Subject: robot arm for packing small bottles

Hello,

We build packing lines for drinks and toiletries. Our customers still set bottles into cases by hand, and can't find people for it. We need a robot arm that does this, complete with its stand and gripper. We expect to sell 500 a year. It is a middle-priced product: cost counts, but a stopped line costs more.

The bottles are 50 mm across, weigh 125 g and stand touching in packs of three by two. One lift takes four packs, a block of 300 x 200 mm, every 8 seconds. Sometimes only one lane of two packs is wanted, and sometimes a bottle is missing. Bottles must go right up to the case walls, which may rise 100 mm above the caps.

The caps are 1,100 mm above the floor at the infeed, 750 mm from the arm's centre. In the case they go down to 950 mm, 500 mm from the centre. The case stands a quarter turn away and leans up to 30°, in a direction that differs from line to line. The arm must turn at least 200° either way from straight ahead.

We will sell it with other tools too. So it needs an ISO 9409-1-31.5-4-M5 flange, 7 kg on that flange with the tool counted, and 908 mm of reach to the wrist centre. It should repeat within ±0.3 mm.

The stand gets 450 x 450 mm of floor, and the whole machine may weigh 140 kg. The halls are dry but full of cardboard dust, so the arm should be IP40. Case flaps catch on anything loose, so please keep the outside smooth. If power or air fails, neither arm nor bottles may drop.

Our control cabinet runs servo motors from 200 to 230 V and gives 24 V. Air comes at 0.54 MPa through two 6 mm hoses.

Regards

---

## What 24 touching bottles ask

The bottles weigh 24 × 0.125 = 3.0 kg, which leaves 4 kg for the gripper. I estimate 3.8 kg. The cups end 368 mm from the J5 axis. With the gripper level, J5 therefore holds 3.0 × 9.81 × 0.368 + 3.8 × 9.81 × 0.27 = 21 N m, taking the bottles at the cups. At a 30° lean it is half of that.

Swinging matters as much. At J1's full 288°/s and 750 mm radius, the load feels 5.03² × 0.75 = 19 m/s², about 2 g. That is some 40 N m on J5. With the full block, J1 therefore runs at half speed. A quarter turn in 1.4 s peaks at 129°/s, inside that limit. Two such swings leave 5.2 s of the 8 for lifting and lowering.

## Layout

| Choice | Taken | Alternative, and why it loses |
|---|---|---|
| Axes | six | Four axes keep the tool plumb. Five without J4 lean it only in the arm's own plane. |
| Height | 1,000 mm pedestal, J2 at 1,400 | On the floor J2 is at 400. The wrist must reach 1,100 + 368 = 1,468, or 1,068 above J2, against 908 of reach. |
| Joints J2, J3, J5 | forked, held on both sides | A one-sided arm puts all tilting on the reducer's bearing, and leaves no free side for cables past the J2 motor. |
| Reducers | strain wave | A planetary unit with 3 arcmin of play moves the wrist 0.79 mm at full reach; the band is 0.6. |
| J6 motor | in the forearm, through mitre gears | In line behind the flange, its 79 mm body adds 7 × 9.81 × 0.079 = 5.4 N m to J5. |
| Grip | one suction cup per bottle | Jaws round the block have no room between the bottles and the case walls. |

The links are 435 and 470 mm long with a 50 mm elbow offset. Reach is 435 + √(470² + 50²) = 907.7 mm.

## Torque at each joint

Rated torque is motor torque × ratio × 0.8 at most; peak is what the reducer bears.

| Axis | Drive | Needs, N m | Rated / peak, N m |
|---|---|---|---|
| J1 | 750 W, belt 40:60, size 40, 80:1 | 88 in the swing | 200 / 600 |
| J2 | 750 W direct, size 32, 120:1 | 233 | 229 / 459 |
| J3 | 400 W, belt 32:40, size 25, 80:1 | 99 | 102 / 178 |
| J4 | 100 W, belt 30:44, size 20, 80:1 | 10.5 at 30° lean | 24 / 71 |
| J5 | 100 W, belt 30:32, size 17, 80:1 | 10.5 at 30° lean | 22 / 56 |
| J6 | 50 W, belt 30:32, size 14, 50:1 | 2.9 for 90° in 0.4 s | 6.9 / 18 |

J1's figure is an estimated 27.4 kg m², for the stretched, loaded arm and its drive, times 3.2 rad/s². J6's is 6.8 × (0.3² + 0.2²) / 12 = 0.074 kg m² times 39 rad/s², without its drive. J2 and J3 are estimates for the arm stretched level with 7 kg hung *below* the gripper. J2 is then 2% over its rating. With the gripper counted in the 7 kg, as the brief has it, J2 needs 3.8 × 9.81 × 0.908 = 34 N m less, or 199. J3 needs 3.8 × 9.81 × 0.473 = 18 less, or 81.

J2's reducer input turns at 321 / 6 × 120 = 6,420 rpm, so that unit runs in oil. The others run in grease. Each unit has its own crossed roller bearing, and J2, J3 and J5 have a ball bearing on the opposite side.

## A stop beyond a full turn

J1 turns ±240°, so a fixed block would stop it too early. A striker on the shoulder instead pushes a loose dog ring, free to swing 85° either way, until the ring meets a urethane bar. The bar lies in a closed channel and can't buckle. At full speed the arm and its drive bring an estimated 347 J. The 424 N/mm bar takes this in 40 mm, at 424 × 40 = 17 kN. Three Ø8 dowels hold the striker at 17,000 / 151 = 113 MPa in shear.

At 92.5 mm radius this twists the pedestal with 1.57 kN m. Its closed 224 mm box of 4 mm sheet sees 1.57 × 10⁶ / (2 × 220² × 4) = 4 MPa.

## Cables past six joints

J1 and J4 have hollow reducers, lined with plastic sleeves. At J2 and J3 the harness passes through the hub opposite the reducer. Free lengths are 760 mm at J1, 405 at J2, 440 at J3 and 600 at J4. Over J2 and J3 the wires lie loose in grease, so each bends by itself.

Only the gripper's supply runs outside, in a 596 mm conduit from forearm to hood. That length is meant to cover the wrist's whole range, which is to be tested.

## The gripper inside the case

Cups stand 6 × 4 on a 50 mm pitch. A Ø30 cup at only 0.2 bar pulls 14 N on a 1.2 N bottle. The caps must be flat and over 30 mm wide, which the buyer has yet to confirm; narrower ones need smaller cups. Each lane has its own chamber and ejector, so one lane lifts alone. A check valve over each cup shuts if no bottle is there; it leaks 1.5 l/min of the ejector's 50.

The hood is 300 × 185 mm, within the block of bottles. Its roof lies 110 mm above the caps once the cups have drawn up by 18 mm, clear of 100 mm walls.

## Pieces at 500 a year

| Pieces | Material | Process, and what it asks |
|---|---|---|
| Seven link housings | aluminium A356 | sand cast with cores: at least 1° of draft outside, 2 mm stock on machined faces. Dies for seven castings are hard to repay; milling hollow links wastes most of the block. |
| Pedestal | stainless 304 | laser cut, bent into two channels, welded; top faced afterwards from 20 to 19 mm |
| Covers | ABS | injection moulded, all walls leaning inwards |
| J2 and J3 hubs, drive flange, wrist sleeve | steel C45 | turned and drilled |
| J5 cap, J6 carrier, tool adapter | aluminium 6061-T6 | turned and drilled |
| Tool flange | 42CrMo4, nickel plated | turned, reamed |
| Seal tracks | stainless 420 | turned, hardened, ground |
| Motor plates | S235 | laser cut, slotted for 3 mm of belt take-up |
| Cable brackets, panel | DC01 | laser cut, the brackets bent |
| Liners, fairleads, conduit holders | PA12 | printed from powder |
| Manifold | 6061-T6 | milled |
| Hood | 5052-H32 | laser cut, two bends, powder coated |

Motors with spring-closed brakes and absolute encoders, reducers, stock pulleys, belts, bearings, seals, mitre gears, cups, valves, ejectors, the air tank and the UPS are bought.

## Assembly and service

The shoulder goes onto the base with its reducer, then the J1 motor with its belt from below. The upper arm is lowered between the shoulder's ears, the elbow between the arm's cheeks. The forearm is built as a unit and bolted on. Harnesses, rear panel and covers follow.

The forearm unplugs under the elbow cover. The J2 motor comes out through its 110 mm hub. Two cells behind a rear hatch keep the encoders' turn counts.

## Check against the brief

- **7 kg, 908 mm reach:** torque with the flange down and reach met by calculation, at 907.7 mm; the castings are to be load tested. Gripper and 24 bottles make an estimated 6.8 kg without the jacket. All three are to be weighed, and the gripper lightened if they pass 7 kg.
- **8 s per lift:** the swing is met by calculation; the whole cycle is to be tested.
- **30° lean:** met by calculation. I rate J4 and J5 for 16.2 N m of hanging load, so the full block stays within 45° of plumb.
- **Heights and distances:** met. The wrist is √(750² + 68²) = 753 mm from J2 at the infeed, and √((500 ± 184)² + 131²) = 342 to 696 in a case leaning 30°; it reaches from 193 to 908.
- **One lane, missing bottles:** provided for; to be tested.
- **Case walls:** met in height, 110 mm against 100, and in width, 189 over the hood's screw heads against 200. Lengthways not shown: the hood is flush with the bottles. Only the case's own play is left there for all tolerances, so the hood must be shortened towards its 288 mm manifold.
- **Turn of 200°:** met, 240°.
- **±0.3 mm, IP40:** to be tested.
- **Flange:** met, four M5 on 31.5 mm, Ø40 spigot, Ø20 recess and Ø5 dowel hole.
- **Supply:** met, 200 V motors, 24 V brakes and valves, two 6 mm hoses.
- **Floor space:** met, 370 mm square; the plugs at the rear of the base overhang it, and the 450 mm too, so the buyer must keep room for them.
- **140 kg:** 122 kg estimated, 132 with the air tank. A 3 kVA UPS weighs more than the 8 kg left, so the limit is missed unless the buyer counts it with the cabinet; that is still to be asked. If not, the excess must come off the machine, first off the stainless pedestal. To be weighed.
- **Smooth outside:** met from shoulder to elbow; missed on top of the forearm and over the wrist, where a plug, hoses and the conduit stand out. A smooth jacket from forearm to hood, with room for the conduit's loop, must cover them; its cloth, cut and fastening have still to be worked out. A whole turn of J6 would wring it shut, so with it on J6 must keep within ±90°, enough for a block that is the same after half a turn; to be tested over that and J5's travel.
- **Power or air failure:** brakes close without current, and ejectors have non-return valves; to be tested. While a bottle is missing, those valves alone don't do: 1.5 l/min lets 25 cm³ a second into a lane holding under half a litre, and its bottles drop within seconds. So a 24 l tank with its own non-return valve comes with the arm, stands by the cabinet and feeds both hoses. A pressure switch before that valve trips at 0.5 MPa, and the controller then sets the block down within 8 s. At an estimated 100 l/min each, the ejectors use 2 × 100 / 60 × 8 = 27 l of free air by then. The tank falls by 27 / 24 = 1.1 bar to 0.39 MPa, enough for the 0.2 bar that the cups need. A power cut may also stop the compressor, so a 3 kVA UPS carries the cabinet's 2 kVA meanwhile and reports the cut. The arm lifts a block only when its case stands ready. With this a failing supply is met by calculation. Still missed if a hose tears off behind the tank while a bottle is missing: this needs cup valves that open only against a cap and otherwise shut tight.
- **Cost:** not costed; to be worked out from quotes before release.

Weak spots remain. The J1 coil and the conduit flex more tightly than I would like near the ends of travel. Their bends there must be worked out against the cables' limits, and the free lengths or the travel changed if they are too tight. Finishing the pedestal's top needs a machine with a metre under the spindle.

The pads at J2, J3 and J5 cushion only a slow overrun; the controller must stop a fast one. If it fails to, a casting may break and drop the arm. So the controller gets safety-rated limits for these joints: the nearer a joint is to its end, the lower the speed at which they cut the motors and close the brakes. Each speed is set so that the brakes alone stop the stretched arm with 7 kg before the pad. These loaded stops are to be measured, from low speed upward, before the arm runs at full speed. The model below leaves out the air tank and the UPS, which stand apart from the arm, and still lacks the jacket, the shorter hood and the tight cup valves. Without all these and the limits the arm can't be released.

design.py (build123d, millimetres) builds the pieces and their assembly, and ends with product, the parts list, where each made piece names the folder of its shop programs. Its other words: bodies: what moves as one, the first standing still; joins: how the copies of a body hold; joints: a tree, each at 0 in the pose drawn; stops: copies that meet at the end of a range; couples: gears, screws, belts and cables; followers: pushed along until they touch; order: each copy with the way it comes from, and how far; show: about six seconds of the product at work; stands: false if it is held, hung or bolted down; mounted: what a wall, door or bench holds; pushed: stays until it is moved on; yearly: how many are made in a year; spec: the ratings, loads, sizes and flows of such a product; drives: what moves each axis; tools: tool points with their payload; unit: two parts of one bought reducer or screw; harnesses: wires and cables with their ends, holds and runs, cut to length; tolerances: datums, sizes and fits that matter, by piece. Part 1 of 5:

FILE: design.py
"""Six-axis case packing arm (7 kg, 908 mm) on its pedestal, with a 24-cup vacuum gripper.

Each link is drawn in its own frame: x along the link, y along the pitch axes, z up.
A face is (the way it looks, its level); a point on it has the two other coordinates, in x, y, z order.
An outline is a list of circles (u, v, radius), wrapped counter-clockwise; a negative radius is a hollow.
"""

from collections import defaultdict
from functools import cache
from math import asin, atan2, cos, hypot, pi, radians, sin, sqrt, tan
from types import SimpleNamespace as Sizes

from build123d import *


def polar(radius, angle, about=(0, 0)):
    return about[0] + radius * cos(radians(angle)), about[1] + radius * sin(radians(angle))


def bolt_circle(pcd, count, first=None):
    """Evenly spaced holes; without a first angle they straddle the axes."""
    first = 180 / count if first is None else first
    return [polar(pcd / 2, first + 360 * k / count) for k in range(count)]


def oblong(u0, v0, u1, v1, r):
    return [(u0 + r, v0 + r, r), (u1 - r, v0 + r, r), (u1 - r, v1 - r, r), (u0 + r, v1 - r, r)]


def grid(us, vs):
    return [(u, v) for u in us for v in vs]


# ---------------------------------------------------------------- axes
PEDESTAL_H = 1000
SHOULDER_H = 400
UPPER_ARM = 435
ELBOW_OFFSET = 50
FOREARM = 470
FLANGE_REACH = 85
POSE = {"J1": 2, "J2": 52, "J3": 69, "J4": 0, "J5": 59, "J6": 0}
RANGE = {"J1": (-240, 240), "J2": (-110, 130), "J3": (0, 162), "J4": (-200, 200), "J5": (-120, 120), "J6": (-360, 360)}

# ---------------------------------------------------------------- shop sizes
STOCK = 2  # on machined faces of castings
DRAFT = 1.3
SLIP = 0.04  # off a pilot's diameter
PRESS = 0.03  # on the diameter of the J2 journal
BONDED = 0.025  # play of a seat with retaining compound
K5 = 0.012  # on a bearing journal's diameter
LEAD_IN = 0.5
EDGE_BREAK = 0.4  # on cut edges that a hand meets
DOWEL_DEPTH = 6
DOWEL_PLAY, DOWEL_POSITION = 0.03, 0.02  # of a hole that slips over its dowel, and the zone that its axis lies in
DRILL_POINT = 118
THREAD = {
    3: Sizes(pitch=0.5, drill=2.5, clear=3.4, head=5.5, seat=6, key=2.5, depth=8),
    4: Sizes(pitch=0.7, drill=3.3, clear=4.5, head=7, seat=8, key=3, depth=10),
    5: Sizes(pitch=0.8, drill=4.2, clear=5.5, head=8.5, seat=9.5, key=4, depth=12),
    6: Sizes(pitch=1, drill=5, clear=6.6, head=10, seat=11, key=5, depth=14),
    10: Sizes(pitch=1.5, drill=8.5, clear=11, head=16, seat=18, key=8, depth=20),
    12: Sizes(pitch=1.75, drill=10.2, clear=14, head=18, seat=20, key=10, depth=24),
}
WASHER = {3: (3.2, 7, 0.5), 4: (4.3, 9, 0.8), 6: (6.4, 12, 1.6), 12: (13, 24, 2.5)}
LOCK_NUT, UNION_NUT, EARTH_WASHER = {3: (3, 5.5, 2.4, 4), 4: (4, 7, 3.2, 5)}, (12, 18, 6, 6), (4.3, 8, 0.5)

# ---------------------------------------------------------------- servo motors
FRAME_80 = dict(side=80, lip=8, pilot=70, pcd=90, screw=6, screws=4, shaft=19, stub=30, key=6, key_length=18, drum=68, plug="Mini-Fit 2x3")
FRAME_60 = dict(side=60, lip=7, pilot=50, pcd=70, screw=5, screws=4, shaft=14, stub=30, key=5, key_length=12, drum=54, plug="Mini-Fit 2x3")
FRAME_40 = dict(side=40, lip=5, pilot=30, pcd=46, screw=4, screws=2, shaft=8, stub=20, key=3, key_length=8, drum=36, plug="Micro-Fit 2x3")
MOTOR_750 = Sizes(watts=750, stator=72, brake=30, encoder=20, grams=(1650, 700, 550, 100), **FRAME_80)
MOTOR_400 = Sizes(watts=400, stator=70, brake=30, encoder=20, grams=(850, 350, 320, 80), **FRAME_60)
MOTOR_100 = Sizes(watts=100, stator=50, brake=25, encoder=16, grams=(280, 100, 130, 40), **FRAME_40)
MOTOR_50 = Sizes(watts=50, stator=38, brake=25, encoder=16, grams=(210, 70, 130, 40), **FRAME_40)
MOTORS = {m.watts: m for m in (MOTOR_750, MOTOR_400, MOTOR_100, MOTOR_50)}
SOCKET_H = 6
SHAFT_COLLAR, COLLAR_STEP = 3.5, 3  # a pulley stops on this shoulder of the shaft

# ---------------------------------------------------------------- strain wave units
# ring: outer race (diameter, length); spline: circular spline with the inner race; spigot: its pilot;
# outer, inner: bolt circles (diameter, count, thread); shaft: input (diameter, bore, from, to); o_ring: (bore, cord)
# At top joint speed the inputs of J1 and J3 to J6 turn at 3840, 4860, 4490, 6080 and 6120 rpm; in grease they bear 4000, 5600, 6500, 7300 and 8500.
# J2 turns at 6420 rpm, so it runs in oil, in which size 32 bears 7000.
# J5 and J6 have the 80 x 26.5 and 70 x 23.5 bodies of the full-length hat units.
GEAR_1 = Sizes(name="J1", size=40, ratio=80, ring=(170, 34), spline=(140, 22), spigot=(100, 6), cup=102, lid=5,
               outer=(158, 12, 6), inner=(122, 12, 6), shaft=(62, 46, -44, 33), o_ring=(105, 2), grams=(3400, 3000, 1300))
GEAR_2 = Sizes(name="J2", size=32, ratio=120, ring=(142, 26), spline=(115, 20), spigot=None, cup=82, lid=3,
               outer=(132, 12, 5), inner=(100, 12, 5), shaft=(30, 0, -28, 3), o_ring=(74, 2), grams=(1900, 1500, 500))
GEAR_3 = Sizes(name="J3", size=25, ratio=80, ring=(110, 22), spline=(90, 16), spigot=(60, 4), cup=63, lid=3,
               outer=(102, 12, 4), inner=(77, 12, 4), shaft=(14, 0, -18, 40), o_ring=(65, 1.5), grams=(1000, 800, 300))
GEAR_4 = Sizes(name="J4", size=20, ratio=80, ring=(90, 22), spline=(75, 16), spigot=(50, 4), cup=51, lid=3,
               outer=(84, 8, 3), inner=(62, 8, 3), shaft=(35, 24, -36, 24), o_ring=(53, 1.5), grams=(650, 500, 290))
GEAR_5 = Sizes(name="J5", size=17, ratio=80, ring=(80, 14), spline=(60, 12.5), spigot=(34, 3), cup=41, lid=2,
               outer=(74, 8, 3), inner=(48, 8, 3), shaft=(8, 0, -14.5, 27), o_ring=(38, 1.5), grams=(300, 250, 80))
GEAR_6 = Sizes(name="J6", size=14, ratio=50, ring=(70, 14.5), spline=(50, 9), spigot=(16, 2), cup=36, lid=2,
               outer=(64, 8, 3), inner=(44, 8, 3), shaft=(14, 0, -6, 10), o_ring=(21, 1.5), grams=(230, 135, 45))
GEARS = {g.name: g for g in (GEAR_1, GEAR_2, GEAR_3, GEAR_4, GEAR_5, GEAR_6)}
J2_CAP, J4_REAR_PILOT, J6_REAR_BORE = 22, (60, 3), 24
OIL_PLUGS = [(20, 24), (0, 36)]  # filling level and drain of J2

# ---------------------------------------------------------------- belt stages
PITCH_LINE = {3: 0.38, 5: 0.57}  # from a pulley's tips to the belt's cords
BELT_BACK = {3: 1.2, 5: 1.6}
GROOVE, GROOVE_FLARE = {3: (2, 1.3), 5: (3, 2.15)}, 10  # width and depth
RIM_SEAT, RIM_T = 2, 1.5
PULLEY_1_AT, PULLEY_3_AT, PULLEY_4_AT, WRIST_PULLEY = 134, 100, 205, 55  # where the pulleys begin along their axes
# Stock pulleys. A key carries the torque (3 wide on the 8 shafts, as on 40 frame servo motors); the set screw on it only keeps the pulley against its shoulder.
PULLEY_1 = Sizes(name="J1 motor pulley", pitch=5, teeth=40, width=11, bore=19, key=6, seat=52, hub=(38, 2.5), rim=68, grub=(5, 10), grams=115)
PULLEY_3 = Sizes(name="J3 motor pulley", pitch=5, teeth=32, width=10, bore=14, key=5, seat=40, hub=(28, 14.5), rim=55, grub=(4, 8), grams=85)
WHEEL_3 = Sizes(name="J3 input pulley", pitch=5, teeth=40, width=10, bore=14, key=5, seat=40, hub=None, rim=0, grub=(4, 8), grams=85)
PULLEY_W = Sizes(name="Wrist motor pulley", pitch=3, teeth=30, width=7, bore=8, key=3, seat=22, hub=(18, 5.5), rim=32, grub=(3, 5), grams=20)
WHEEL_W = Sizes(name="Wrist input pulley", pitch=3, teeth=32, width=7, bore=8, key=3, seat=22, hub=None, rim=0, grub=(3, 5), grams=15)
PULLEYS = {p.name: p for p in (PULLEY_1, PULLEY_3, WHEEL_3, PULLEY_W, WHEEL_W)}
# The pulleys of the two hollow shafts are made, and bolted to the shafts' ends.
WHEEL_1 = Sizes(pitch=5, teeth=60, width=14, recess=3, screw=4, screws=bolt_circle(54, 6))
WHEEL_4 = Sizes(pitch=3, teeth=44, width=11, recess=2, screw=3, screws=bolt_circle(29.5, 4))
WHEELS = {"J1": WHEEL_1, "J4": WHEEL_4}
BELT_1 = Sizes(length=425, width=10, span=86, small=PULLEY_1, large=WHEEL_1)
BELT_3 = Sizes(length=530, width=9, span=175, small=PULLEY_3, large=WHEEL_3)
BELT_4 = Sizes(length=192, width=6, span=40, small=PULLEY_W, large=WHEEL_4)
BELT_W = Sizes(length=288, width=6, span=97.5, small=PULLEY_W, large=WHEEL_W)
BELTS = {b.length: b for b in (BELT_1, BELT_3, BELT_4, BELT_W)}
BELT_TAKE_UP = 3
KEY_GRIP = 0.02  # a shaft's P9 keyseat is narrower than its key
MITRE = Sizes(module=1.25, teeth=20, face=5, back=23, hub=20, grub=19)

# ---------------------------------------------------------------- bearings and seals (bore, outside, width)
BEARING_2, BEARING_3, BEARING_5, BEARING_6 = (120, 150, 16), (70, 90, 10), (25, 37, 7), (8, 16, 5)
SEAL_1, SEAL_2, SEAL_4 = (205, 220, 8), (30, 42, 6), (95, 105, 6)
TRACK_1, TRACK_4, TRACK_LEAD, TRACK_PLAY = (200, 16), (90, 13.5), (1.5, 3), 0.06  # hardened rings under the lips: seat and length
# Preload washers: strip, waves, fitted and free height. As fitted, J2 presses with 240 N at 610 MPa, and J3 with 130 N at 690 MPa.
WAVE_2 = Sizes(joint="J2", bearing=BEARING_2, t=0.8, waves=6, fitted=3, free=5, grams=17)
WAVE_3 = Sizes(joint="J3", bearing=BEARING_3, t=0.8, waves=4, fitted=2.7, free=4.5, grams=6)
WAVE_5 = Sizes(joint="J5", bearing=BEARING_5, t=0.4, waves=3, fitted=2, free=3.5, grams=1)
WAVES, WAVE_BITE = {w.joint: w for w in (WAVE_2, WAVE_3, WAVE_5)}, 0.2
RETAINER = Sizes(bore=141, d=154.5, t=1.6, groove=1.7, gap=40)  # wound into its groove over the J2 washer, one crest of 40 N at a time

# ---------------------------------------------------------------- origins
# At its origin a pin passes from one link of a joint into the other: J3 at 90 degrees, the others at 0. J2, J3 and J5 have their holes under the covers.
# At the origin of J6 a stepped gauge lies on the flat of the tool flange and on the side of the wrist housing.
ORIGIN_PIN, WRIST_PIN = 5, 4
ORIGIN_1, ORIGIN_2, ORIGIN_3, ORIGIN_5 = -125, 81, 62, -39  # from the joint's axis
ORIGIN_3_ANGLE, ORIGIN_4, ORIGIN_SEAT, ORIGIN_FLAT = -25, (278, 0), 56, 24.5

# ---------------------------------------------------------------- pedestal
COLUMN, COLUMN_T, COLUMN_BEND = 224, 4, 8
FOOT, FOOT_T, FOOT_HOLE = 370, 15, 18
FOOT_HOLES = [p for p in grid((-160, 0, 160), (-160, 0, 160)) if any(p)]
TOP_T, TOP_BLANK, TOP_VENT, TOP_ISLAND = 19, 20, 30, 88
COLUMN_H = PEDESTAL_H - FOOT_T - TOP_T

# ---------------------------------------------------------------- base
BASE_FOOT = oblong(-123, -123, 123, 123, 20)
BASE_FOOT_T = 20
BASE_BOLTS = grid((-102.5, 102.5), (-102.5, 102.5))
BASE_DOWELS, BASE_DOWEL = grid((72,), (-102.5, 102.5)), (8, 20)  # a round pin and a diamond pin
DIAMOND_LAND, DIAMOND_WAIST = 0.25, 0.75  # shares of a diamond pin's diameter
BASE_R, BASE_TOP_R, BASE_H, BASE_WALL = 119, 115, 205, 10
BOX_BACK, BOX_HALF, BOX_H, BOX_WALL = -192, 86, 168, 12  # connector box
DECK_UNDER, DECK, DECK_T = 157, 168, 9
BASE_MOUTH = [(-162, -56, 10), (-90, -86, -20), (0, 0, 97), (-90, 86, -20), (-162, 56, 10)]
BOTTOM_LAP, BOTTOM_SUNK, SHEET, PANEL_T = 13, 5, 2, 4
BOTTOM_SCREWS = [polar(103.5, a) for a in (-100, -30, 30, 100)] + [(-155, -72.5), (-155, 72.5)]
MOTOR_1_FACE = 128
PLATE_1 = Sizes(name="J1 motor plate", motor=MOTOR_750, turn=180, t=6, screw=6, slots=[(20, -52), (20, 52), (-52, -28), (-52, 28)],
                outline=[(-52, -32, 11), (30, -55, 11), (30, 55, 11), (-52, 32, 11)])
PLATE_1_BACK, JACK_LUG, JACK_AT, SHAFT_RELIEF = -63, (-161, -153), (0, MOTOR_1_FACE + PLATE_1.t / 2), (30, 5.5)  # the screw that tensions the belt
PLATE_1_POSTS = [(u - BELT_1.span, v) for u, v in PLATE_1.slots]
BASE_BRACKET, BASE_POST = (80, 0), 77
# The J1 stop. Its buffers lie in a closed channel: the base is its floor and outer wall, the dog ring its inner wall and roof
DOG_TRACK, DOG_WALL, DOG_HUB, CHANNEL_FLOOR = 92.5, 209, 156, DECK - 5
DOG_D, DOG_PLAY, DOG_T, DOG_ROOF = 207, 0.8, 15, 2.5
DOG_LUG, LUG_ROOT = (-4, 23), 6  # from the deck
STRIKER = Sizes(inner=85.5, outer=99.5, height=8, half=18, screw=12, screws=[polar(DOG_TRACK, a) for a in (-6.8, 6.8)],
                pin=(8, 20), play=DOWEL_PLAY, pins=[polar(DOG_TRACK, a) for a in (-13.6, 0, 13.6)])
STOP_BLOCK = Sizes(inner=79, outer=103.5, height=17, half=12, screw=20, screws=grid((85.5,), (-5.5, 5.5)),
                   pin=(10, 28), play=0, pins=grid((95,), (-12, 12)))
STOP_PIN_DEPTH, STOP_SUNK, STOP_BLANK = 12, 5.3, 20
DOG_HALF, OVERRUN = 5, 2  # degrees
DOG_SWING = RANGE["J1"][1] + OVERRUN - 180 + DOG_HALF + STRIKER.half
BUFFER = Sizes(inner=86, outer=104.4, height=16.5, half=(180 - DOG_SWING - DOG_HALF - STOP_BLOCK.half) / 2)
PANEL = oblong(-78, 8, 78, 158, 6)
PANEL_LINTEL = 152
PANEL_MOUTH = oblong(-64, 22, 64, PANEL_LINTEL, 8)
PANEL_SCREWS = grid((-71, 71), (20, 83, 146))
PANEL_SOCKETS, SOCKET_HOLE, SOCKET_SCREWS = [(39, 45), (-39, 45)], 42, grid((-19.8, 19.8), (-19.8, 19.8))  # MS3102, shell 28
SOCKET_FLANGE, SOCKET_TAIL, UNION_ENDS = 3, 12, (12, 9)
PANEL_UNIONS, EARTH_POINTS = [(-11, 78), (11, 78)], [(52, 80), (-52, 80)]
BOARD_Z, BOARD, BOARD_T, STANDOFF, STANDOFF_D = 120, (112, 48), 1.6, 22, 4.2
BOARD_HOLES, CELL_ROWS, CELL_PEGS = grid((-51, 51), (-19, 19)), (9.5, -9.5), (23.25, 6)
HATCH, HATCH_COVER, HATCH_SCREWS = (88, 58), (112, 65), [(-50, 0), (50, 0)]  # finger room all round the cells
BAY, BAY_WALL, BAY_WINDOW, BAY_PLAY = (HATCH[0], 56), 2, (84, 44), 0.1

# ---------------------------------------------------------------- shoulder
SHOULDER_R, SHOULDER_RIM, SKIRT_END = 117, 208, 192
SHOULDER_SEAT = DECK + GEAR_1.spline[1] + GEAR_1.ring[1]
ROOF = [(-140, 170, 5), (140, 170, 5), (140, 209, 5), (-22, 246, 52), (-140, 251, 5)]
SHOULDER_ROOM = [(-78, 252, 8), (46, 249, 5), (-22, 268, 20), (-78, 260, 8)]
EAR_WINDOW = [(-32, 254, 8), (14, 254, 8), (8, 262, 8), (-24, 270, 16)]
WINDOW_LIP, LIP_WIDTH, LIP_AT = 14, 34, (-20, 301)  # the harness leaves the window round this radius
EAR_R, EAR_IN, EAR_OUT, EAR_SEAT = 87, 72, 96, 82
EAR = [(-44, 240, 18), (44, 240, 18), (0, SHOULDER_H, EAR_R)]
EAR_FROM = 230
SHOULDER_BRACKET, SHOULDER_FAIRLEAD, SHOULDER_EARTH = (-46, 263), (-42, 309), (32, 268)
SLEEVE_1 = Sizes(d=44, bore=37, flange=84, t=4, sunk=8, length=117, stub=12, edge=1.2, screws=bolt_circle(70, 4))
# A cover's rows: height, inset, and how far its low end has drawn back. Its screws: place, and the way the notch opens.
GATE_LAP, GATE_RELIEF = 1.2, Sizes(d=8, reach=1.7, depth=1)  # a cover's gate and its relief reach so far under the rim
EAR_COVER = Sizes(outline=[(-42, -148, 19), (42, -148, 19), (0, 0, 86)], low=(0, 1), back=(0, 1), wall=2.8, screw=4,
                  rows=[(0, 0, 0), (8, 0.8, 5), (15, 2.6, 13), (21, 6.5, 25), (24.5, 11.5, 37), (26, 16, 46)],
                  screws=[(polar(80, a), a) for a in (-20, 50, 130, 200)] + [((-38, -160), -90), ((38, -160), -90)])

# ---------------------------------------------------------------- upper arm
ARM = [(0, 0, 80), (235, -650, -600), (UPPER_ARM, 0, 78)]
ARM_NARROW, ARM_WIDE, ARM_FORK, ARM_WALL = 69, 82, 65, 10
ARM_CROWN = [(0, 0), (30, 0.9), (58, 2.4), (ARM_WIDE + STOCK, 4.5)]
ARM_FLARE = (157, 178)
ARM_SLOT = [(135, -93, 10), (540, -93, 10), (540, 100, 10), (372, 100, 10), (332, 50, -30), (290, -6, -15)]
ARM_ROOM = [(0, 0, 70), (205, -24, 18), (290, -6, 7), (342, 44, 10), (342, 58, 10)]
BARREL_BORE, BARREL_RECESS, BARREL_FLANGE, BARREL_SEAT, BARREL_RING = 118, 149, 148, 56, 36
BARREL_SCREWS = bolt_circle(134, 12)
DRIVE_FLANGE_FACE, DRIVE_FLANGE_T, MOTOR_2_TURN = 50, 12.5, -75
HUB_2_BORE, HUB_2_PILOT, HUB_2_T, HUB_2_SCREWS = 110, 6, 7, bolt_circle(136, 6)  # the J2 motor comes out through the hub
BEARING_2_AT, BEARING_3_AT, PULLER_HOLE = 73, 50.7, 10
PULLER_AT, HUB_2_END = BEARING_2_AT + 1.5 - PULLER_HOLE / 2, BEARING_2_AT + BEARING_2[2] + 3
RETAINER_AT = BEARING_2_AT + BEARING_2[2] + WAVE_2.fitted
CHEEK_SEAT, CHEEK_BORE = 74, 92
HUB_3_SCREWS, HUB_3_T, HUB_3_BORE, HUB_3_STEP, HUB_3_MOUTH = bolt_circle(104, 6), 5, 62, 71, 80
LINER_WALL, LINER_PLAY, LINER_BARB, GLIDE_T, GLIDE_MARGIN = 2, 0.15, 0.6, 2.5, 2.5
HUB_EDGE, LINER_FINGERS, LINER_SLIT = 0.8, 24, 0.8
LINER_TONGUE = Sizes(width=12, length=18)
# The harness passes the J2 motor beside one of its flats, between two bollards and over an apron that covers the motor's edges
BOLLARD = Sizes(d=18, spread=27, at=54, angle=-90 - MOTOR_2_TURN)
APRON, APRON_HALF = [(35, 23), (42, 23), (42, 27, 3), (37, 40, 20), (37, 60, 20), (31.5, 76, 6), (16, 76, 1.5), (16, 73.5), (28.8, 73.5), (35, 58)], 42
PLUG_NOTCH = (40, 68)  # in the liner, for the J2 encoder's lead
TIE_POST, TIE_POST_D = (175, -10), 10
# The fairleads' forks, and the floor, height and roof of each
FAIRLEAD = Sizes(length=26, way=26, horn=6, foot=3, beside=-25, arm=(8, 32, 4.5), shoulder=(3.5, 19.5, 0))
MOTOR_3_ANGLE = 173.5
MOTOR_3_AT = polar(BELT_3.span, MOTOR_3_ANGLE, (UPPER_ARM, 0))
PLATE_3 = Sizes(name="J3 motor plate", motor=MOTOR_400, turn=180, t=5, screw=4, slots=grid((-43, 43), (-20, 20)), outline=oblong(-52, -32, 52, 32, 8))
ARM_WINDOW = [(212, -10, 14), (276, 0, 14), (276, 32, 14), (212, 32, 14)]
ARM_FAIRLEAD = (306, 36)
ARM_COVER = Sizes(outline=[(-231, -18, 24), (0, 0, 72), (-231, 49, 24)], low=(0, 2), back=(1, 0), wall=2.8, screw=4,
                  rows=[(0, 0, 0), (12, 1.2, 7), (23, 3.6, 16), (31, 8, 24), (36, 14, 30), (38, 20, 34)],
                  screws=[((-218, 66), 90), ((-45, 65), 90), ((66, 0), 0), ((-45, -58), -97), ((-218, -36), -97)])

# ---------------------------------------------------------------- elbow block and J4 housing (z = 0 on the J4 line)
J3_AT = (0, -ELBOW_OFFSET)
ELBOW_HALF, ELBOW_EDGE, ELBOW_WALL = 62, 12, 8
ELBOW_FRONT, ELBOW_TOP, ELBOW_BOTTOM, ELBOW_RIM, ELBOW_STEP = 200, 78, -67, 68, 181
ELBOW = [(*J3_AT, 66), (170, -267, -200), (240, -47, 20), (240, 58, 20), (-36, 62, 16)]
ELBOW_ROOM = [(*J3_AT, 57), (162, -267, -208), (174, -50, 9), (174, 46, 9), (-35, 46, 9)]
ELBOW_HATCH = oblong(-36, -45, 171, 45, 10)
ELBOW_MOUTH = oblong(-41, -52, 41, 63, 6)
ELBOW_BRACKET, ELBOW_POST, ELBOW_CORE = (80, 10), -54, 81
HOUSING_SCREWS = [(-47, -59), (47, -59), (-49, 66), (49, 66)]
HOUSING_DOWELS, HOUSING_LUG = [(-52, 40), (52, 40)], 10
HOUSING_DOWEL, HOUSING_PIN_DEPTH = (5, 14), 8  # a round pin and a diamond pin
BELT_ROOM_END, HOUSING_DECK, SEAM = 222, 234, 296
EYE_AT, EYE_PAD, EYE_THREAD, EYE_PLUG = (214, 0), 30, 18, (22, 4)  # DIN 580 M10: collar 25, shank 17
HOUSING = [(ELBOW_FRONT - STOCK, ELBOW_HALF, ELBOW_BOTTOM, ELBOW_TOP, ELBOW_EDGE), (248, 60, -63, 69, 13), (SEAM + STOCK, 57, -57, 57, 16)]
HOUSING_ROOM = [(-20, -22, 30), (20, -22, 30), (32, 10, 18), (13, 51, 9), (-13, 51, 9), (-32, 10, 18)]
PLATE_4 = Sizes(name="J4 motor plate", motor=MOTOR_100, turn=90, t=4, screw=3, slots=[(-10, -31), (-10, 31)],
                outline=[(-15, -32, 6), (-5, -32, 6), (16, -17, 6), (16, 17, 6), (-5, 32, 6), (-15, 32, 6)])
PLATE_4_SCREWS = [(v, BELT_4.span - u) for u, v in PLATE_4.slots]
SLEEVE_4 = Sizes(d=23, bore=20.5, flange=J4_REAR_PILOT[0], t=3, sunk=10, length=84, stub=15, edge=0.5, screws=bolt_circle(48, 4))
ELBOW_COVER = Sizes(outline=oblong(-47, -60, ELBOW_STEP - 1, 60, 16), low=(0, 3), back=(1, 0), wall=2.5, screw=3,
                    rows=[(0, 0, 0), (5, 1.2, 4), (9, 3.8, 11), (11.5, 7.5, 20), (12.5, 11, 28)],
                    screws=[((x, y), 90 * y / abs(y)) for x, y in grid((-18, 85, 155), (-53, 53))])

# ---------------------------------------------------------------- forearm and wrist
NECK_END = HOUSING_DECK + GEAR_4.spline[1] + GEAR_4.ring[1]
FORE = [(SEAM + 10, -46, 8), (FOREARM, 0, 50), (SEAM + 10, 46, 8)]
FORE_HALF, FORE_FORK, FORE_SEAT = 46, 32.5, 39
FORE_THROAT, FORE_BOSS = 36.5, 86  # beyond their bosses on the J5 axis the cheeks stand back for the J6 unit
FORE_CROWN = [(0, 0), (24, 0.7), (FORE_HALF + STOCK, 2)]
FORE_SLOT = [(389.5, -70, 5), (540, -70, 5), (540, 70, 5), (389.5, 70, 5), (407, 0, -16)]
FORE_ROOM = [(324, -26, 20), (388, -38, 7), (402, 0, 14), (388, 38, 7), (324, 26, 20)]
FORE_WINDOWS = [oblong(347, -43, 397, 43, 5), oblong(308, -30, 333, 30, 8)]
FORE_REACH = {1: oblong(324, -29, 360, 4, 4), -1: oblong(324, -4, 360, 29, 4)}  # to the plugs, on each side
FORE_HUMP, FORE_PAD = [(308, 52, 7), (379, 45, 14)], 56
MOTOR_W_ANGLE = 167.4
MOTOR_W_AT = polar(BELT_W.span, MOTOR_W_ANGLE, (FOREARM, 0))
PLATE_W = Sizes(name="Wrist motor plate", motor=MOTOR_100, turn=180, t=4, screw=3, slots=[(-36, 0), (30, -9), (30, 9)], outline=oblong(-43, -21, 37, 21, 4))
HAND_UNIONS, HAND_SOCKET, CONDUIT_FOOT = [(321, -21), (317, -5)], (327, 17), (372, 0)
STAND_SCREWS, STAND_STEM, STAND_FOOT, CONDUIT_BORE, CONDUIT_D, PLUG_EXIT = [(0, 2), (0, 19)], -15, 8, 14, 19.5, (14, 21)
ARM_HOLDER, HOOD_HOLDER = ((-17, -24, 32), -8, -10), ((24, -15, 22), 21, 0)  # centre, dip and yaw of the ring
CLAMP_SLIT, CLAMP_LUG, CLAMP_SCREW = 2, 5, (0, 17.5)
TIE_MOUNT_H, BASE_TIE, BUSH_AT, BUSH_BORE = 5, (-94, 42), 291, 13
WRIST_COVER = Sizes(outline=[(-158, -39, 12), (0, 0, 47), (-158, 39, 12)], low=(0, 2), back=(1, 0), wall=2.4, screw=3,
                    rows=[(0, 0, 0), (8, 0.5, 4), (15, 1.5, 18), (20, 3.2, 36), (23, 6, 50), (24, 9, 56)],
                    screws=[((x, way * z), way * 90) for x, z in ((-154, 45.5), (-42, 42)) for way in (-1, 1)])
WRIST_R, WRIST_HALF, WRIST_NOSE, WRIST_WALL, WRIST_BORE = 44, 30, 39, 7, 55
NOSE_D, NOSE_SCREWS = 58, bolt_circle(50, 6)
WRIST_SEAT = FORE_SEAT - GEAR_5.spline[1]
SLEEVE_5_D, SLEEVE_5_SUNK, SLEEVE_5_SCREWS = 69, 6, bolt_circle(61, 4)
CAP_PILOT, CAP_D, CAP_T, CAP_BEARING, CAP_SCREWS = 70, 85, 4, 42, bolt_circle(78, 4)
SHAFT_BEARINGS, SHAFT_ENDS = (24, 45), (11, 66)  # from the wrist centre
# ISO 9409-1-31.5-4-M5
FLANGE_D, FLANGE_T, FLANGE_RECESS, FLANGE_HOLES, FLANGE_DOWEL = 40, 11, 20, bolt_circle(31.5, 4), (15.75, 0)
FLANGE_FOOT, SPLINE_DOWEL = (52, 4), (0, GEAR_6.inner[0] / 2)
CARRIER_D, CARRIER_T, CARRIER_SUNK = 30, 5.5, 4.5
CARRIER_FACE = FLANGE_REACH - FLANGE_T - GEAR_6.spline[1] - GEAR_6.ring[1]
BRACKET = Sizes(t=1.5, bend=1.5, width=26, margin=6.5, holes=(-7, 7),  # foot, leg and tie eyes of each
                base=(17, 64, grid((0,), (46, 58))), shoulder=(17, 56, grid((-6, 6), (49.5,))), arm=(17, 31, grid((0,), (14, 26))))
PAD = (12, 30)  # stop pads, met about a degree beyond each limit

# ---------------------------------------------------------------- gripper (z = 0 on the flange, x forward)
ADAPTER_D, ADAPTER_T, HEAD_T, HEAD_PILOT, ADAPTER_SCREWS = 68, 14, 10, 15, bolt_circle(56, 4)
ADAPTER_NECK = (46, 4)  # clears the forearm with the J5 pad pressed flat
POST_D, POST_BORE, POST_L, POST_SCREWS = 35, 15, 190, bolt_circle(25, 4)
# Each joint of the gripper fits one way only, on a pilot and a dowel or on two dowels
POST_SEAT, PILOT_L, HEAD_DOWEL, POST_DOWELS = 16, 3, (28, 0), bolt_circle(25, 4, 0)[:2]
LID_TOP = -(ADAPTER_T + HEAD_T + POST_L)
MANIFOLD, MANIFOLD_T, MANIFOLD_FLOOR, LID_T, GASKET_T = (288, 182), 10, 5, 4, 1
MANIFOLD_UNDER, MANIFOLD_FRONT = LID_TOP - LID_T - 0.85 * GASKET_T - MANIFOLD_T, ("+X", MANIFOLD[0] / 2)
# One cup for each bottle of four 3 x 2 packs. The bottles touch both ways, and the whole head lies within their 300 x 200 block
BOTTLE_PITCH = 50
CUPS = grid([k * BOTTLE_PITCH for k in (-2.5, -1.5, -0.5, 0.5, 1.5, 2.5)], [k * BOTTLE_PITCH for k in (-1.5, -0.5, 0.5, 1.5)])
CUP_D, CUP_H, CUP_STUD, VALVE_H = 30, 42, 6, 12  # drawn up by 18, the bottles stay under the hood's skirts
CUP_LIPS = MANIFOLD_UNDER - VALVE_H - CUP_H
# A chamber keeps clear of the screws of the post, the lid and the ejector, so that the gasket closes round every hole
END_CUP = CUPS[-1][0]
CHAMBER = [(-END_CUP, 28, 10), (END_CUP, 28, 10), (136, 55, -10), (124, 73, 10), (83, 56, -8), (73, 73, 10),
           *[circle for k in (1, 0, -1, -2) for circle in ((k * BOTTLE_PITCH, 84, -8), ((k - 0.5) * BOTTLE_PITCH, 72, 10))]]
CHAMBERS = [CHAMBER, [(u, -v, r) for u, v, r in CHAMBER[::-1]]]
LID_SCREWS = grid((-137, -BOTTLE_PITCH, 0, BOTTLE_PITCH, 137), (-84, 84)) + grid((-137, -70, 55), (0,))
UNIT_SCREWS, UNIT_LUG, VACUUM_PORT, PORT_RING = [(-26, 0), (26, 0)], 6, 10, (14, 1.5)
EJECTORS, EJECTOR, EJECTOR_AIR, EJECTOR_LEAD = [(108, -58), (108, 58)], (42, 38, 44), (11, 0), (-11, 0)
JUNCTION_AT, JUNCTION, JUNCTION_GLANDS = (108, 0), (42, 66, 40), [(11, 0), (-10, -20), (-10, 20)]
HOOD_TOP, HOOD_T, HOOD_BEND, HOOD_SKIRT = -155, 1.5, 3, 108
HOOD_BACK, HOOD_ROOF_END, HOOD_FRONT = -150, 78, 150
HOOD_BREAK = 0.3  # of its cut edges, which are brushed
HOOD_SCREWS, HOOD_STAND, HOOD_HOLE = (-2 * BOTTLE_PITCH, 2 * BOTTLE_PITCH), (66, 15), 42
GRILLE, GRILLE_SLOT, GRILLE_SLOTS, GRILLE_SCREWS = (180, 64), (76, 6), grid((-43, 43), (-25, -15, 15, 25)), grid((-55, 55), (0,))


# ================================================================ shapes
def point(axis, level, uv):
    xyz = list(uv)
    xyz.insert("XYZ".index(axis[-1]), level)
    return Vector(*xyz)


def outward(way):
    return point(way, 1 if way[0] == "+" else -1, (0, 0))


def spot(face, uv=(0, 0)):
    """The place at a point of a face, z out of the face."""
    way, level = face
    return Plane(point(way, level, uv), (0, 1, 0) if way[1] == "X" else (1, 0, 0), outward(way)).location


def below(face, depth):
    return face[0], face[1] - depth * (1 if face[0][0] == "+" else -1)


def shifted(points, by):
    return [(p[0] + by[0], p[1] + by[1], *p[2:]) for p in points]


def arcs(outline, inset=0):
    """Start, middle and end of the arc on each circle of an outline, and its radius."""
    circles = [(u, v, r - inset) for u, v, r in outline]
    heading = [atan2(b[1] - a[1], b[0] - a[0]) + asin((a[2] - b[2]) / hypot(b[0] - a[0], b[1] - a[1]))
               for a, b in zip(circles, circles[1:] + circles[:1])]
    found = []
    for k, (u, v, r) in enumerate(circles):
        turn = (heading[k] - heading[k - 1]) % (2 * pi) - (2 * pi if r < 0 else 0)
        angles = [heading[k - 1] + turn * share for share in (0, 0.5, 1)]
        found.append((*[(u + r * sin(a), v - r * cos(a)) for a in angles], r))
    return found


def loop(outline, axis="Z", level=0, inset=0):
    bends = [[point(axis, level, p) for p in arc[:3]] for arc in arcs(outline, inset)]
    edges = []
    for bend, following in zip(bends, bends[1:] + bends[:1]):
        edges += [Edge.make_three_point_arc(*bend), Edge.make_line(bend[2], following[0])]
    return Wire(edges)


def prism(outline, axis, start, end, inset=0, draft=0, edge=0, both=False):
    """An outline drawn from one level to another; edge rounds the far end, or both."""
    with BuildPart() as shape:
        extrude(Face(loop(outline, axis, start, inset)), abs(end - start), point(axis, end - start, (0, 0)).normalized())
    solid = shape.part.solid()
    if draft:
        solid = Solid.make_loft([loop(outline, axis, start, inset), loop(outline, axis, end, inset + abs(end - start) * tan(radians(draft)))], True)
    if edge:
        k = "XYZ".index(axis)
        ends = (start, end) if both else (end,)
        solid = solid.fillet(edge, [e for e in solid.edges() if any(abs(tuple(e @ 0.5)[k] - at) < 1e-4 for at in ends)])
    return solid


def crowned(outline, rows):
    """A link's skin: the outline, drawn in by each row's inset on both sides of the parting."""
    halves = [Solid.make_loft([loop(outline, "Y", way * y, inset) for y, inset in rows]) for way in (1, -1)]
    return halves[0].fuse(halves[1])


def drafted(outline, half, draft=DRAFT, edge=0):
    """An outline drawn both ways from the parting y = 0."""
    return prism(outline, "Y", 0, half, draft=draft, edge=edge).fuse(prism(outline, "Y", 0, -half, draft=draft, edge=edge))


def stock_end(solid, axis, level, way):
    """Ends a boss that lies across the pull in a face with draft, stock beyond a level."""
    near, far = sorted((level + way * 2 * STOCK, level + way * 100))
    return solid.cut(drafted(oblong(near, -200, far, 200, 4) if axis == "X" else oblong(-200, near, 200, far, 4), 120, -1.1))


def section_of(profile):
    """A face through corners (radius, z) or (radius, z, fillet)."""
    section = Face(Wire.make_polygon([(p[0], p[1], 0) for p in profile]))
    for r, z, radius in (p for p in profile if len(p) == 3):
        section = section.fillet_2d(radius, [section.vertices().sort_by_distance((r, z, 0))[0]])
    return section


def spun(profile, at=Location()):
    """A solid of revolution about z."""
    return Solid.revolve(Plane.XZ * section_of(profile), 360, Axis.Z).moved(at)


def rod(axis, uv, d, start, end, end_d=None):
    plane = Plane(spot((("+" if end > start else "-") + axis, start), uv))
    return Solid.make_cone(d / 2, end_d / 2, abs(end - start), plane) if end_d else Solid.make_cylinder(d / 2, abs(end - start), plane)


def block(x0, y0, z0, x1, y1, z1):
    return Solid.make_box(abs(x1 - x0), abs(y1 - y0), abs(z1 - z0), Plane((min(x0, x1), min(y0, y1), min(z0, z1))))


def remove(*solids):
    add(list(solids), mode=Mode.SUBTRACT)


# ================================================================ machined features
# Each cuts the piece being built, and is listed for the piece's program.
FEATURES = []
CENTRE = [(0, 0)]


def cut(kind, face, points, profile, **sizes):
    FEATURES.append(Sizes(kind=kind, face=face, points=points, **sizes))
    tool = spun(profile)
    remove(*[tool.moved(spot(face, p)) for p in points])


def drill_tip(d):
    return d / 2 / tan(radians(DRILL_POINT / 2))


def faced(face, within=(-700, -700, 700, 700), stock=7):
    """Takes the stock off a face, within a rectangle."""
    FEATURES.append(Sizes(kind="face", face=face, within=within, stock=stock))
    remove(block(*point(*face, within[:2]), *point(*below(face, -stock), within[2:])))


def pocket(face, outline, depth, inset=0, band=None):
    """A pocket; band is how wide the metal is, if its middle is open already."""
    FEATURES.append(Sizes(kind="pocket", face=face, outline=outline, depth=depth, inset=inset, band=band))
    remove(prism(outline, face[0][1], below(face, -1)[1], below(face, depth)[1], inset))


def bored(face, d, depth, points=CENTRE, core=0, fit=True, lead=LEAD_IN, through=0):
    """A flat-bottomed bore, opened from a hole of diameter core. A fit has a finishing cut and a lead-in.
    With through it is line bored: finished from the far side, through a hole of that size, in one clamping with the seat there."""
    r, lead = d / 2, lead * fit
    mouth = [(r, -lead), (r + lead, 0)] if lead else []
    cut("bore", face, points, [(0, -depth), (r, -depth), *mouth, (r + lead, 0.5), (0, 0.5)], d=d, depth=depth, core=core, fit=fit, lead=lead, through=through)


def grooved(face, at, bore, d, width):
    """A groove in a bore, from a level down."""
    cut("groove", face, [at], [(0, -width), (d / 2, -width), (d / 2, 0), (0, 0)], d=d, bore=bore, width=width)


def spigot(face, d, depth):
    """A round seat milled on the outside of a cast neck."""
    r = d / 2
    cut("spigot", face, CENTRE, [(r, -depth), (r + 20, -depth), (r + 20, 1), (r - LEAD_IN - 1, 1), (r, -LEAD_IN)], d=d, depth=depth)


def trepanned(face, inner, outer, depth):
    """A flat-bottomed ring groove in a face."""
    cut("ring", face, CENTRE, [(inner / 2, -depth), (outer / 2, -depth), (outer / 2, 0.5), (inner / 2, 0.5)], inner=inner, outer=outer, depth=depth)


def back_faced(face, d, at, through):
    """A seat on the far side of a wall, cut from the near side through a hole."""
    cut("back", face, [at], [(0, 0), (d / 2, 0), (d / 2, STOCK + 1), (0, STOCK + 1)], d=d, through=through)


def drilled(face, points, d, depth):
    cut("drill", face, points, [(0, -depth - drill_tip(d)), (d / 2, -depth), (d / 2, 0.5), (0, 0.5)], d=d, depth=depth)


def cleared(face, points, m, wall, sunk=0):
    """Clearance holes through a wall, counterbored if the heads are sunk."""
    drilled(face, points, THREAD[m].clear, wall + 0.5)
    if sunk:
        spot_faced(face, points, THREAD[m].seat, sunk)


def spot_faced(face, points, d, depth):
    cut("seat", face, points, [(0, -depth), (d / 2, -depth), (d / 2, 0.5), (0, 0.5)], d=d, depth=depth)


def fluted(face, points, d, depth):
    """Flutes down a wall, plunged with an end mill."""
    cut("flute", face, points, [(0, -depth), (d / 2, -depth), (d / 2, 0.5), (0, 0.5)], d=d, depth=depth)


def tapped(face, points, m, depth=None, wall=None, pitch=None):
    """Tapped holes, blind or through a wall; pitch only for fine threads."""
    core = m - pitch if pitch else THREAD[m].drill
    lead = pitch or THREAD[m].pitch
    depth = wall + 2 * lead if wall else depth or THREAD[m].depth
    deep = depth + 2 * lead
    profile = [(0, -deep - drill_tip(core)), (core / 2, -deep), (core / 2, -depth), (m / 2, -depth), (m / 2, 0.5), (0, 0.5)]
    cut("tap", face, points, profile, d=m, depth=depth, core=core, deep=deep, pitch=lead, fine=bool(pitch))


def reamed(face, points, d, depth, run_out=1):
    core, deep = round(d - 0.2, 1), depth + run_out
    profile = [(0, -deep - drill_tip(core)), (core / 2, -deep), (core / 2, -depth), (d / 2, -depth), (d / 2, 0.5), (0, 0.5)]
    cut("ream", face, points, profile, d=d, depth=depth, core=core, deep=deep)


def cover_gate(cover, out=0):
    """A cover's gate in the middle of its rim's low end, or a point so far outside of it."""
    a, b = (cover.outline[k] for k in cover.low)
    return polar(a[2] + out, 180 + 90 * cover.back[1], ((a[0] + b[0]) / 2, (a[1] + b[1]) / 2))


def gate_relief(seat, cover, axis, stock=5):
    """Sinks a cover's seat under the gate's vestige; the rim still shuts behind it"""
    g = GATE_RELIEF
    spot_faced(below(seat, -stock), shifted([cover_gate(cover, g.d / 2 - g.reach)], axis), g.d, stock + g.depth)


def stepped(steps, start, edge, way):
    """Corners (radius, z) of a run of (diameter, to z) steps, outside (way 1) or inside (-1), with broken edges."""
    corners, z = [], start
    for k, (d, to) in enumerate(steps):
        r = d / 2
        before = way * (r - steps[k - 1][0] / 2) if k else 9
        after = way * (r - steps[k + 1][0] / 2) if k + 1 < len(steps) else 9
        corners += [(r - way * edge, z), (r, z + edge)] if d and before > 2 * edge else [(r, z + LEAD_IN * (abs(before) < 0.1))]
        corners += [(r, to - edge), (r - way * edge, to)] if d and after > 2 * edge else [(r, to)]
        z = to
    return corners


def turned(start, outside, inside=None, edge=0.4):
    """A turned body along z, from start through steps (diameter, to z)."""
    inside = inside or [(0, outside[-1][1])]
    outer, inner = stepped(outside, start, edge, 1), stepped(inside, start, edge, -1)
    FEATURES.append(Sizes(kind="turn", outer=outer, inner=inner))
    add(spun(outer + inner[::-1]))


def holes(points, d):
    with Locations(*points):
        Circle(d / 2, mode=Mode.SUBTRACT)


def outer_holes(gear):
    return bolt_circle(*gear.outer[:2])


def inner_holes(gear):
    return bolt_circle(*gear.inner[:2])


def bracket_holes(at, along_u=False):
    """The two screws of a cable bracket, side by side about a point."""
    return shifted([(v, 0) if along_u else (0, v) for v in BRACKET.holes], at)


# ================================================================ pedestal
@cache
def make_foot_plate():
    with BuildPart() as plate:
        with BuildSketch():
            RectangleRounded(FOOT, FOOT, 20)
            holes(FOOT_HOLES + CENTRE, FOOT_HOLE)  # the middle one drains the column
        extrude(amount=FOOT_T)
        chamfer(plate.edges().filter_by(Plane.XY), EDGE_BREAK)
    return plate.part


@cache
def make_column_half():
    """A channel along y, its back on z = 0."""
    with BuildPart() as channel:
        with BuildSketch(Plane.XZ):
            with Locations((0, COLUMN / 2)):
                RectangleRounded(COLUMN, COLUMN, COLUMN_BEND + COLUMN_T)
                RectangleRounded(COLUMN - 2 * COLUMN_T, COLUMN - 2 * COLUMN_T, COLUMN_BEND, mode=Mode.SUBTRACT)
            Rectangle(2 * COLUMN, COLUMN, mode=Mode.INTERSECT)
        extrude(amount=COLUMN_H / 2, both=True)
    return channel.part


@cache
def make_top_plate():
    top, edge = ("+Z", TOP_T), TOP_ISLAND / 2
    with BuildPart() as plate:
        with BuildSketch():
            add(Face(loop(BASE_FOOT, inset=2)))
            holes(CENTRE, TOP_VENT)  # vents the weldment
        extrude(amount=TOP_BLANK)
        # The middle lies under the base's hollow, and stays as rolled
        for strip in ((-FOOT, edge, FOOT, FOOT), (edge, -FOOT, FOOT, FOOT), (-FOOT, -FOOT, FOOT, -edge), (-FOOT, -FOOT, -edge, FOOT)):
            faced(top, strip)
        rims = [e for face in plate.faces().filter_by(Plane.XY) for e in face.outer_wire().edges()]
        chamfer([e for e in rims if e.center().Z < TOP_BLANK - EDGE_BREAK], EDGE_BREAK)
        tapped(top, BASE_BOLTS, 12, wall=TOP_T)
        reamed(top, BASE_DOWELS, BASE_DOWEL[0], BASE_DOWEL[1] / 2, run_out=0.5)
    return plate.part


# ================================================================ base
@cache
def base_skin():
    top, foot = BASE_H + STOCK, BASE_FOOT_T + STOCK
    with BuildPart() as skin:
        add(prism(BASE_FOOT, "Z", -3, foot, draft=2, edge=2))
        add(spun([(0, 5), (BASE_R + 0.3, 5), (BASE_TOP_R, top), (0, top)], Rot(0, 0, 180)))
        add(prism(oblong(BOX_BACK - 5.5, -BOX_HALF, -40, BOX_HALF, 14), "Z", -3, BOX_H, draft=1.1, edge=8))
        add(prism([(ORIGIN_1, 0, 9), (-BASE_TOP_R + 4, 0, 11)], "Z", BOX_H - 4, top, draft=2))
    return skin.part


@cache
def base_room():
    """Motor room under the deck and gear room over it"""
    r, top_r, ceiling = BASE_R - BASE_WALL, BASE_TOP_R - BASE_WALL, CHANNEL_FLOOR - DECK_T
    post_end = MOTOR_1_FACE + PLATE_1.t - STOCK
    track, mouth, ledge = DOG_WALL / 2 - STOCK, SEAL_1[1] / 2 - STOCK, BASE_H - SEAL_1[2] - 1 + STOCK
    hub, floor = DOG_HUB / 2 + STOCK, CHANNEL_FLOOR + STOCK
    with BuildPart() as room:
        add(prism(oblong(BOX_BACK + 16, BOX_WALL - BOX_HALF, -40, BOX_HALF - BOX_WALL, 8), "Z", 20, BOX_H - DECK_T, edge=4, both=True))
        remove(rod("Z", (0, 0), 2 * BASE_TOP_R - 6, ceiling, DECK, 2 * BASE_TOP_R + 16))
        add(spun([(0, 20), (r, 20, 5), (top_r + 1, ceiling, 5), (72, ceiling), (70, DECK_UNDER - STOCK), (0, DECK_UNDER - STOCK)], Rot(0, 0, 180)))
        remove(*[rod("Z", p, 16, post_end, DECK, 19) for p in PLATE_1_POSTS])
        remove(prism([(*p, 6) for p in bracket_holes(BASE_BRACKET)], "Z", DECK, BASE_POST - STOCK, inset=-3, draft=1.5))
        remove(prism(oblong(JACK_LUG[0] - STOCK - 1, -10, JACK_LUG[1] + 1, 10, 3), "Z", DECK, JACK_AT[1] - 7, draft=1.5))
        remove(prism(oblong(76, -26, BASE_R, 26, 8), "Z", DECK, CHANNEL_FLOOR - 19, draft=3))  # under the J1 stop block
        add(prism(BASE_MOUTH, "Z", -6, 26))
        add(prism(PANEL_MOUTH, "X", BOX_BACK - 10, BOX_BACK + 24))
        add(rod("Z", (0, 0), GEAR_1.spigot[0] - 2 * STOCK, 140, 180))
        add(spun([(0, DECK + STOCK), (hub, DECK + STOCK), (hub + 1, floor, 2), (track, floor, 2), (track, ledge), (mouth, ledge), (mouth, BASE_H + 6), (0, BASE_H + 6)]))
    return room.part

@cache
def make_base():
    under, top, back = ("-Z", 0), ("+Z", BASE_H), ("-X", BOX_BACK)
    deck, posts, ledge, lug = ("+Z", DECK), ("-Z", MOTOR_1_FACE + PLATE_1.t), below(top, SEAL_1[2] + 1), ("-X", JACK_LUG[0])
    pilot, bracket = GEAR_1.spigot[0], bracket_holes(BASE_BRACKET)
    with BuildPart() as base:
        add(base_skin())
        remove(base_room())
        faced(under)
        pocket(under, BASE_MOUTH, BOTTOM_SUNK, -BOTTOM_LAP - 1, BOTTOM_LAP + 1)
        tapped(below(under, BOTTOM_SUNK), BOTTOM_SCREWS, 4, 8)
        bored(("-Z", DECK_UNDER - STOCK), 139, STOCK, core=pilot - 2 * STOCK, fit=False)
        spot_faced(below(posts, -STOCK), PLATE_1_POSTS, 20, STOCK)
        spot_faced(("-Z", BASE_POST - STOCK), bracket, 20, STOCK)
        spot_faced(("-Z", CHANNEL_FLOOR - DECK_T), [(-BELT_1.span, 0)], *SHAFT_RELIEF)  # clears the motor's key over the belt's whole take-up
        reamed(under, BASE_DOWELS, BASE_DOWEL[0], BASE_DOWEL[1] / 2 + 1)
        tapped(posts, PLATE_1_POSTS, PLATE_1.screw)
        tapped(("-Z", BASE_POST), bracket, 4)
        faced(top)
        reamed(top, [(ORIGIN_1, 0)], ORIGIN_PIN, 2 * ORIGIN_PIN)
        bored(top, SEAL_1[1], SEAL_1[2] + 1, core=DOG_WALL - 2 * STOCK)
        bored(ledge, DOG_WALL, ledge[1] - DECK - STOCK, core=DOG_WALL - 2 * STOCK, fit=False)
        bored(below(deck, -STOCK), DOG_WALL, STOCK, core=pilot - 2 * STOCK, fit=False)
        bored(deck, pilot, DECK - DECK_UNDER + 1, core=pilot - 2 * STOCK)
        cleared(deck, inner_holes(GEAR_1), GEAR_1.inner[2], DECK - DECK_UNDER)
        trepanned(deck, DOG_HUB, DOG_WALL, DECK - CHANNEL_FLOOR)
        reamed(("+Z", CHANNEL_FLOOR), STOP_BLOCK.pins, STOP_BLOCK.pin[0], STOP_PIN_DEPTH)
        tapped(("+Z", CHANNEL_FLOOR), STOP_BLOCK.screws, 5, 10)
        cleared(under, BASE_BOLTS, 12, BASE_FOOT_T + STOCK)
        spot_faced(("+Z", BASE_FOOT_T + STOCK), BASE_BOLTS, 26, STOCK)
        faced(back)
        tapped(back, PANEL_SCREWS, 4)
        spot_faced(below(lug, -STOCK), [JACK_AT], 9.5, STOCK)
        drilled(lug, [JACK_AT], 4.2, JACK_LUG[1] - JACK_LUG[0] + 1)
    return base.part


# ================================================================ shoulder
@cache
def shoulder_skin():
    outer = EAR_OUT + STOCK
    with BuildPart() as skin:
        add(stock_end(rod("Z", (0, 0), 2 * SHOULDER_R, SHOULDER_RIM - 6, 320).rotate(Axis.Z, 90), "Z", SHOULDER_RIM, -1))
        add(drafted(ROOF, 130), mode=Mode.INTERSECT)
        with BuildSketch(Plane.YZ):
            Polygon((outer, EAR_FROM - 2), (outer + 30, EAR_FROM - 26), (outer + 30, 330), (outer, 330), align=None)
            mirror(about=Plane.YZ)
        extrude(amount=SHOULDER_R, both=True, mode=Mode.SUBTRACT)
        brow = [e for e in skin.edges() if abs(hypot((e @ 0.5).X, (e @ 0.5).Y) - SHOULDER_R) < 0.1
                and (e @ 0.5).Z > SHOULDER_RIM + 10 and 1 < abs((e @ 0.5).Y) < outer - 0.1]
        fillet(brow, 6)
        for way in (1, -1):
            add(prism(EAR, "Y", way * EAR_IN, way * outer, inset=-0.7, draft=1.5))
        add(stock_end(rod("Z", (0, 0), TRACK_1[0] + 2 * STOCK, SKIRT_END - 6, SHOULDER_RIM + 1), "Z", SKIRT_END, -1))
        add(drafted(oblong(ORIGIN_1 - 8, SHOULDER_RIM + 1, 10 - SHOULDER_R, SHOULDER_RIM + 14, 3), 8, edge=2))
    return skin.part


@cache
def shoulder_room():
    """The cable way from J1 to the ears"""
    axis, (x, z) = (0, SHOULDER_H), LIP_AT
    with BuildPart() as room:
        add(block(x - LIP_WIDTH / 2, -EAR_OUT - 6, z - 2.5 * WINDOW_LIP, x + LIP_WIDTH / 2, WINDOW_LIP - EAR_OUT, z))
        remove(rod("X", (WINDOW_LIP - EAR_OUT, z), 2 * WINDOW_LIP, x - LIP_WIDTH, x + LIP_WIDTH))
        add(prism(SHOULDER_ROOM, "Y", -66, 66, edge=4, both=True))
        add(prism(EAR_WINDOW, "Y", -EAR_OUT - 6, EAR_OUT + 6))
        add(rod("Z", (0, 0), 52, SHOULDER_SEAT - 4, 256))
        add(rod("Z", (0, 0), GEAR_1.ring[0] - 2 * STOCK, SKIRT_END - 6, SHOULDER_SEAT - STOCK))
        add(rod("Y", axis, BEARING_2[1] - 2 * STOCK, -EAR_OUT - 6, 0))
        add(rod("Y", axis, GEAR_2.spline[0] - 1, 0, EAR_OUT + 6))
    return room.part


@cache
def make_shoulder():
    under, seat, axis = ("-Z", SKIRT_END), ("-Z", SHOULDER_SEAT), (0, SHOULDER_H)
    drive, idle = ("+Y", EAR_OUT), ("-Y", -EAR_OUT)
    with BuildPart() as shoulder:
        add(shoulder_skin())
        remove(shoulder_room())
        faced(under)
        spigot(under, *TRACK_1)
        bored(under, GEAR_1.ring[0], SHOULDER_SEAT - SKIRT_END, core=GEAR_1.ring[0] - 2 * STOCK)
        bored(below(seat, -STOCK), GEAR_1.ring[0] - 2, STOCK, core=52, fit=False)
        bored(seat, SLEEVE_1.flange, SLEEVE_1.sunk, core=52)
        tapped(seat, outer_holes(GEAR_1), GEAR_1.outer[2])
        tapped(below(seat, SLEEVE_1.sunk), SLEEVE_1.screws, 3)
        reamed(under, STRIKER.pins, STRIKER.pin[0], STOP_PIN_DEPTH)
        reamed(("-Z", SHOULDER_RIM), [(ORIGIN_1, 0)], ORIGIN_PIN, 15)
        tapped(under, STRIKER.screws, 5)
        for side in (drive, idle):
            faced(side, (-200, EAR_FROM, 200, 600))
            tapped(side, shifted([p for p, _ in EAR_COVER.screws], axis), EAR_COVER.screw)
            gate_relief(side, EAR_COVER, axis)
        bored(drive, GEAR_2.ring[0], EAR_OUT - EAR_SEAT, [axis], GEAR_2.spline[0] - 1)
        bored(("+Y", EAR_SEAT), GEAR_2.spline[0] + 3, EAR_SEAT - EAR_IN + 1, [axis], GEAR_2.spline[0] - 1, fit=False)
        tapped(("+Y", EAR_SEAT), shifted(outer_holes(GEAR_2), axis), GEAR_2.outer[2], wall=EAR_SEAT - EAR_IN)
        bored(idle, BEARING_2[1], EAR_OUT - EAR_IN + 1, [axis], BEARING_2[1] - 2 * STOCK, through=GEAR_2.spline[0] + 3)
        grooved(("-Y", -RETAINER_AT - RETAINER.t), axis, BEARING_2[1], RETAINER.d, RETAINER.groove)
        reamed(drive, [(0, SHOULDER_H + ORIGIN_2)], ORIGIN_PIN, EAR_OUT - EAR_IN + 1)
        tapped(idle, bracket_holes(SHOULDER_BRACKET) + bracket_holes(SHOULDER_FAIRLEAD) + [SHOULDER_EARTH], 4)
    return shoulder.part


# ================================================================ upper arm
@cache
def upper_arm_skin():
    rise = ARM_WIDE + STOCK - ARM_NARROW
    waist = [(0, 0), (ARM_FLARE[0], 0, 10), (2 * ARM_FLARE[1] - ARM_FLARE[0], 2 * rise), (0, 2 * rise)]
    with BuildPart() as skin:
        add(crowned(ARM, ARM_CROWN))
        remove(spun(waist, spot(("+Y", ARM_NARROW)) * Rot(0, 0, 180)), spun(waist, spot(("-Y", -ARM_NARROW)) * Rot(0, 0, 180)))
        remove(prism(ARM_SLOT, "Y", -ARM_FORK, ARM_FORK, edge=4, both=True))
    return skin.part


@cache
def upper_arm_room():
    """The J2 barrel, the motor bay and the cable window"""
    u, v = MOTOR_3_AT
    with BuildPart() as room:
        add(prism(ARM_ROOM, "Y", ARM_WALL - ARM_NARROW, ARM_NARROW - ARM_WALL, edge=5, both=True))
        for way in (1, -1):
            remove(rod("Y", (0, 0), 156, way * BARREL_RING, way * ARM_NARROW, 170))
            remove(rod("Y", TIE_POST, TIE_POST_D, 0, way * ARM_NARROW, TIE_POST_D + 4))  # its waist keeps the tie in the middle
        add(rod("Y", (0, 0), BARREL_BORE - 2 * STOCK, -ARM_NARROW - 4, ARM_NARROW + 4))
        for way in (1, -1):
            add(rod("Y", (0, 0), BARREL_RECESS - 2 * STOCK, way * (BARREL_SEAT + STOCK), way * (ARM_NARROW + 4)))
        add(prism(oblong(u - 36, v - 32, u + 34, v + 32, 6), "Y", 40, ARM_WIDE + 6))
        add(prism(ARM_WINDOW, "Y", -40, -ARM_WIDE - 6))
        add(rod("Y", (UPPER_ARM, 0), CHEEK_BORE - 2 * STOCK, -ARM_WIDE - 6, ARM_WIDE + 6))
    return room.part
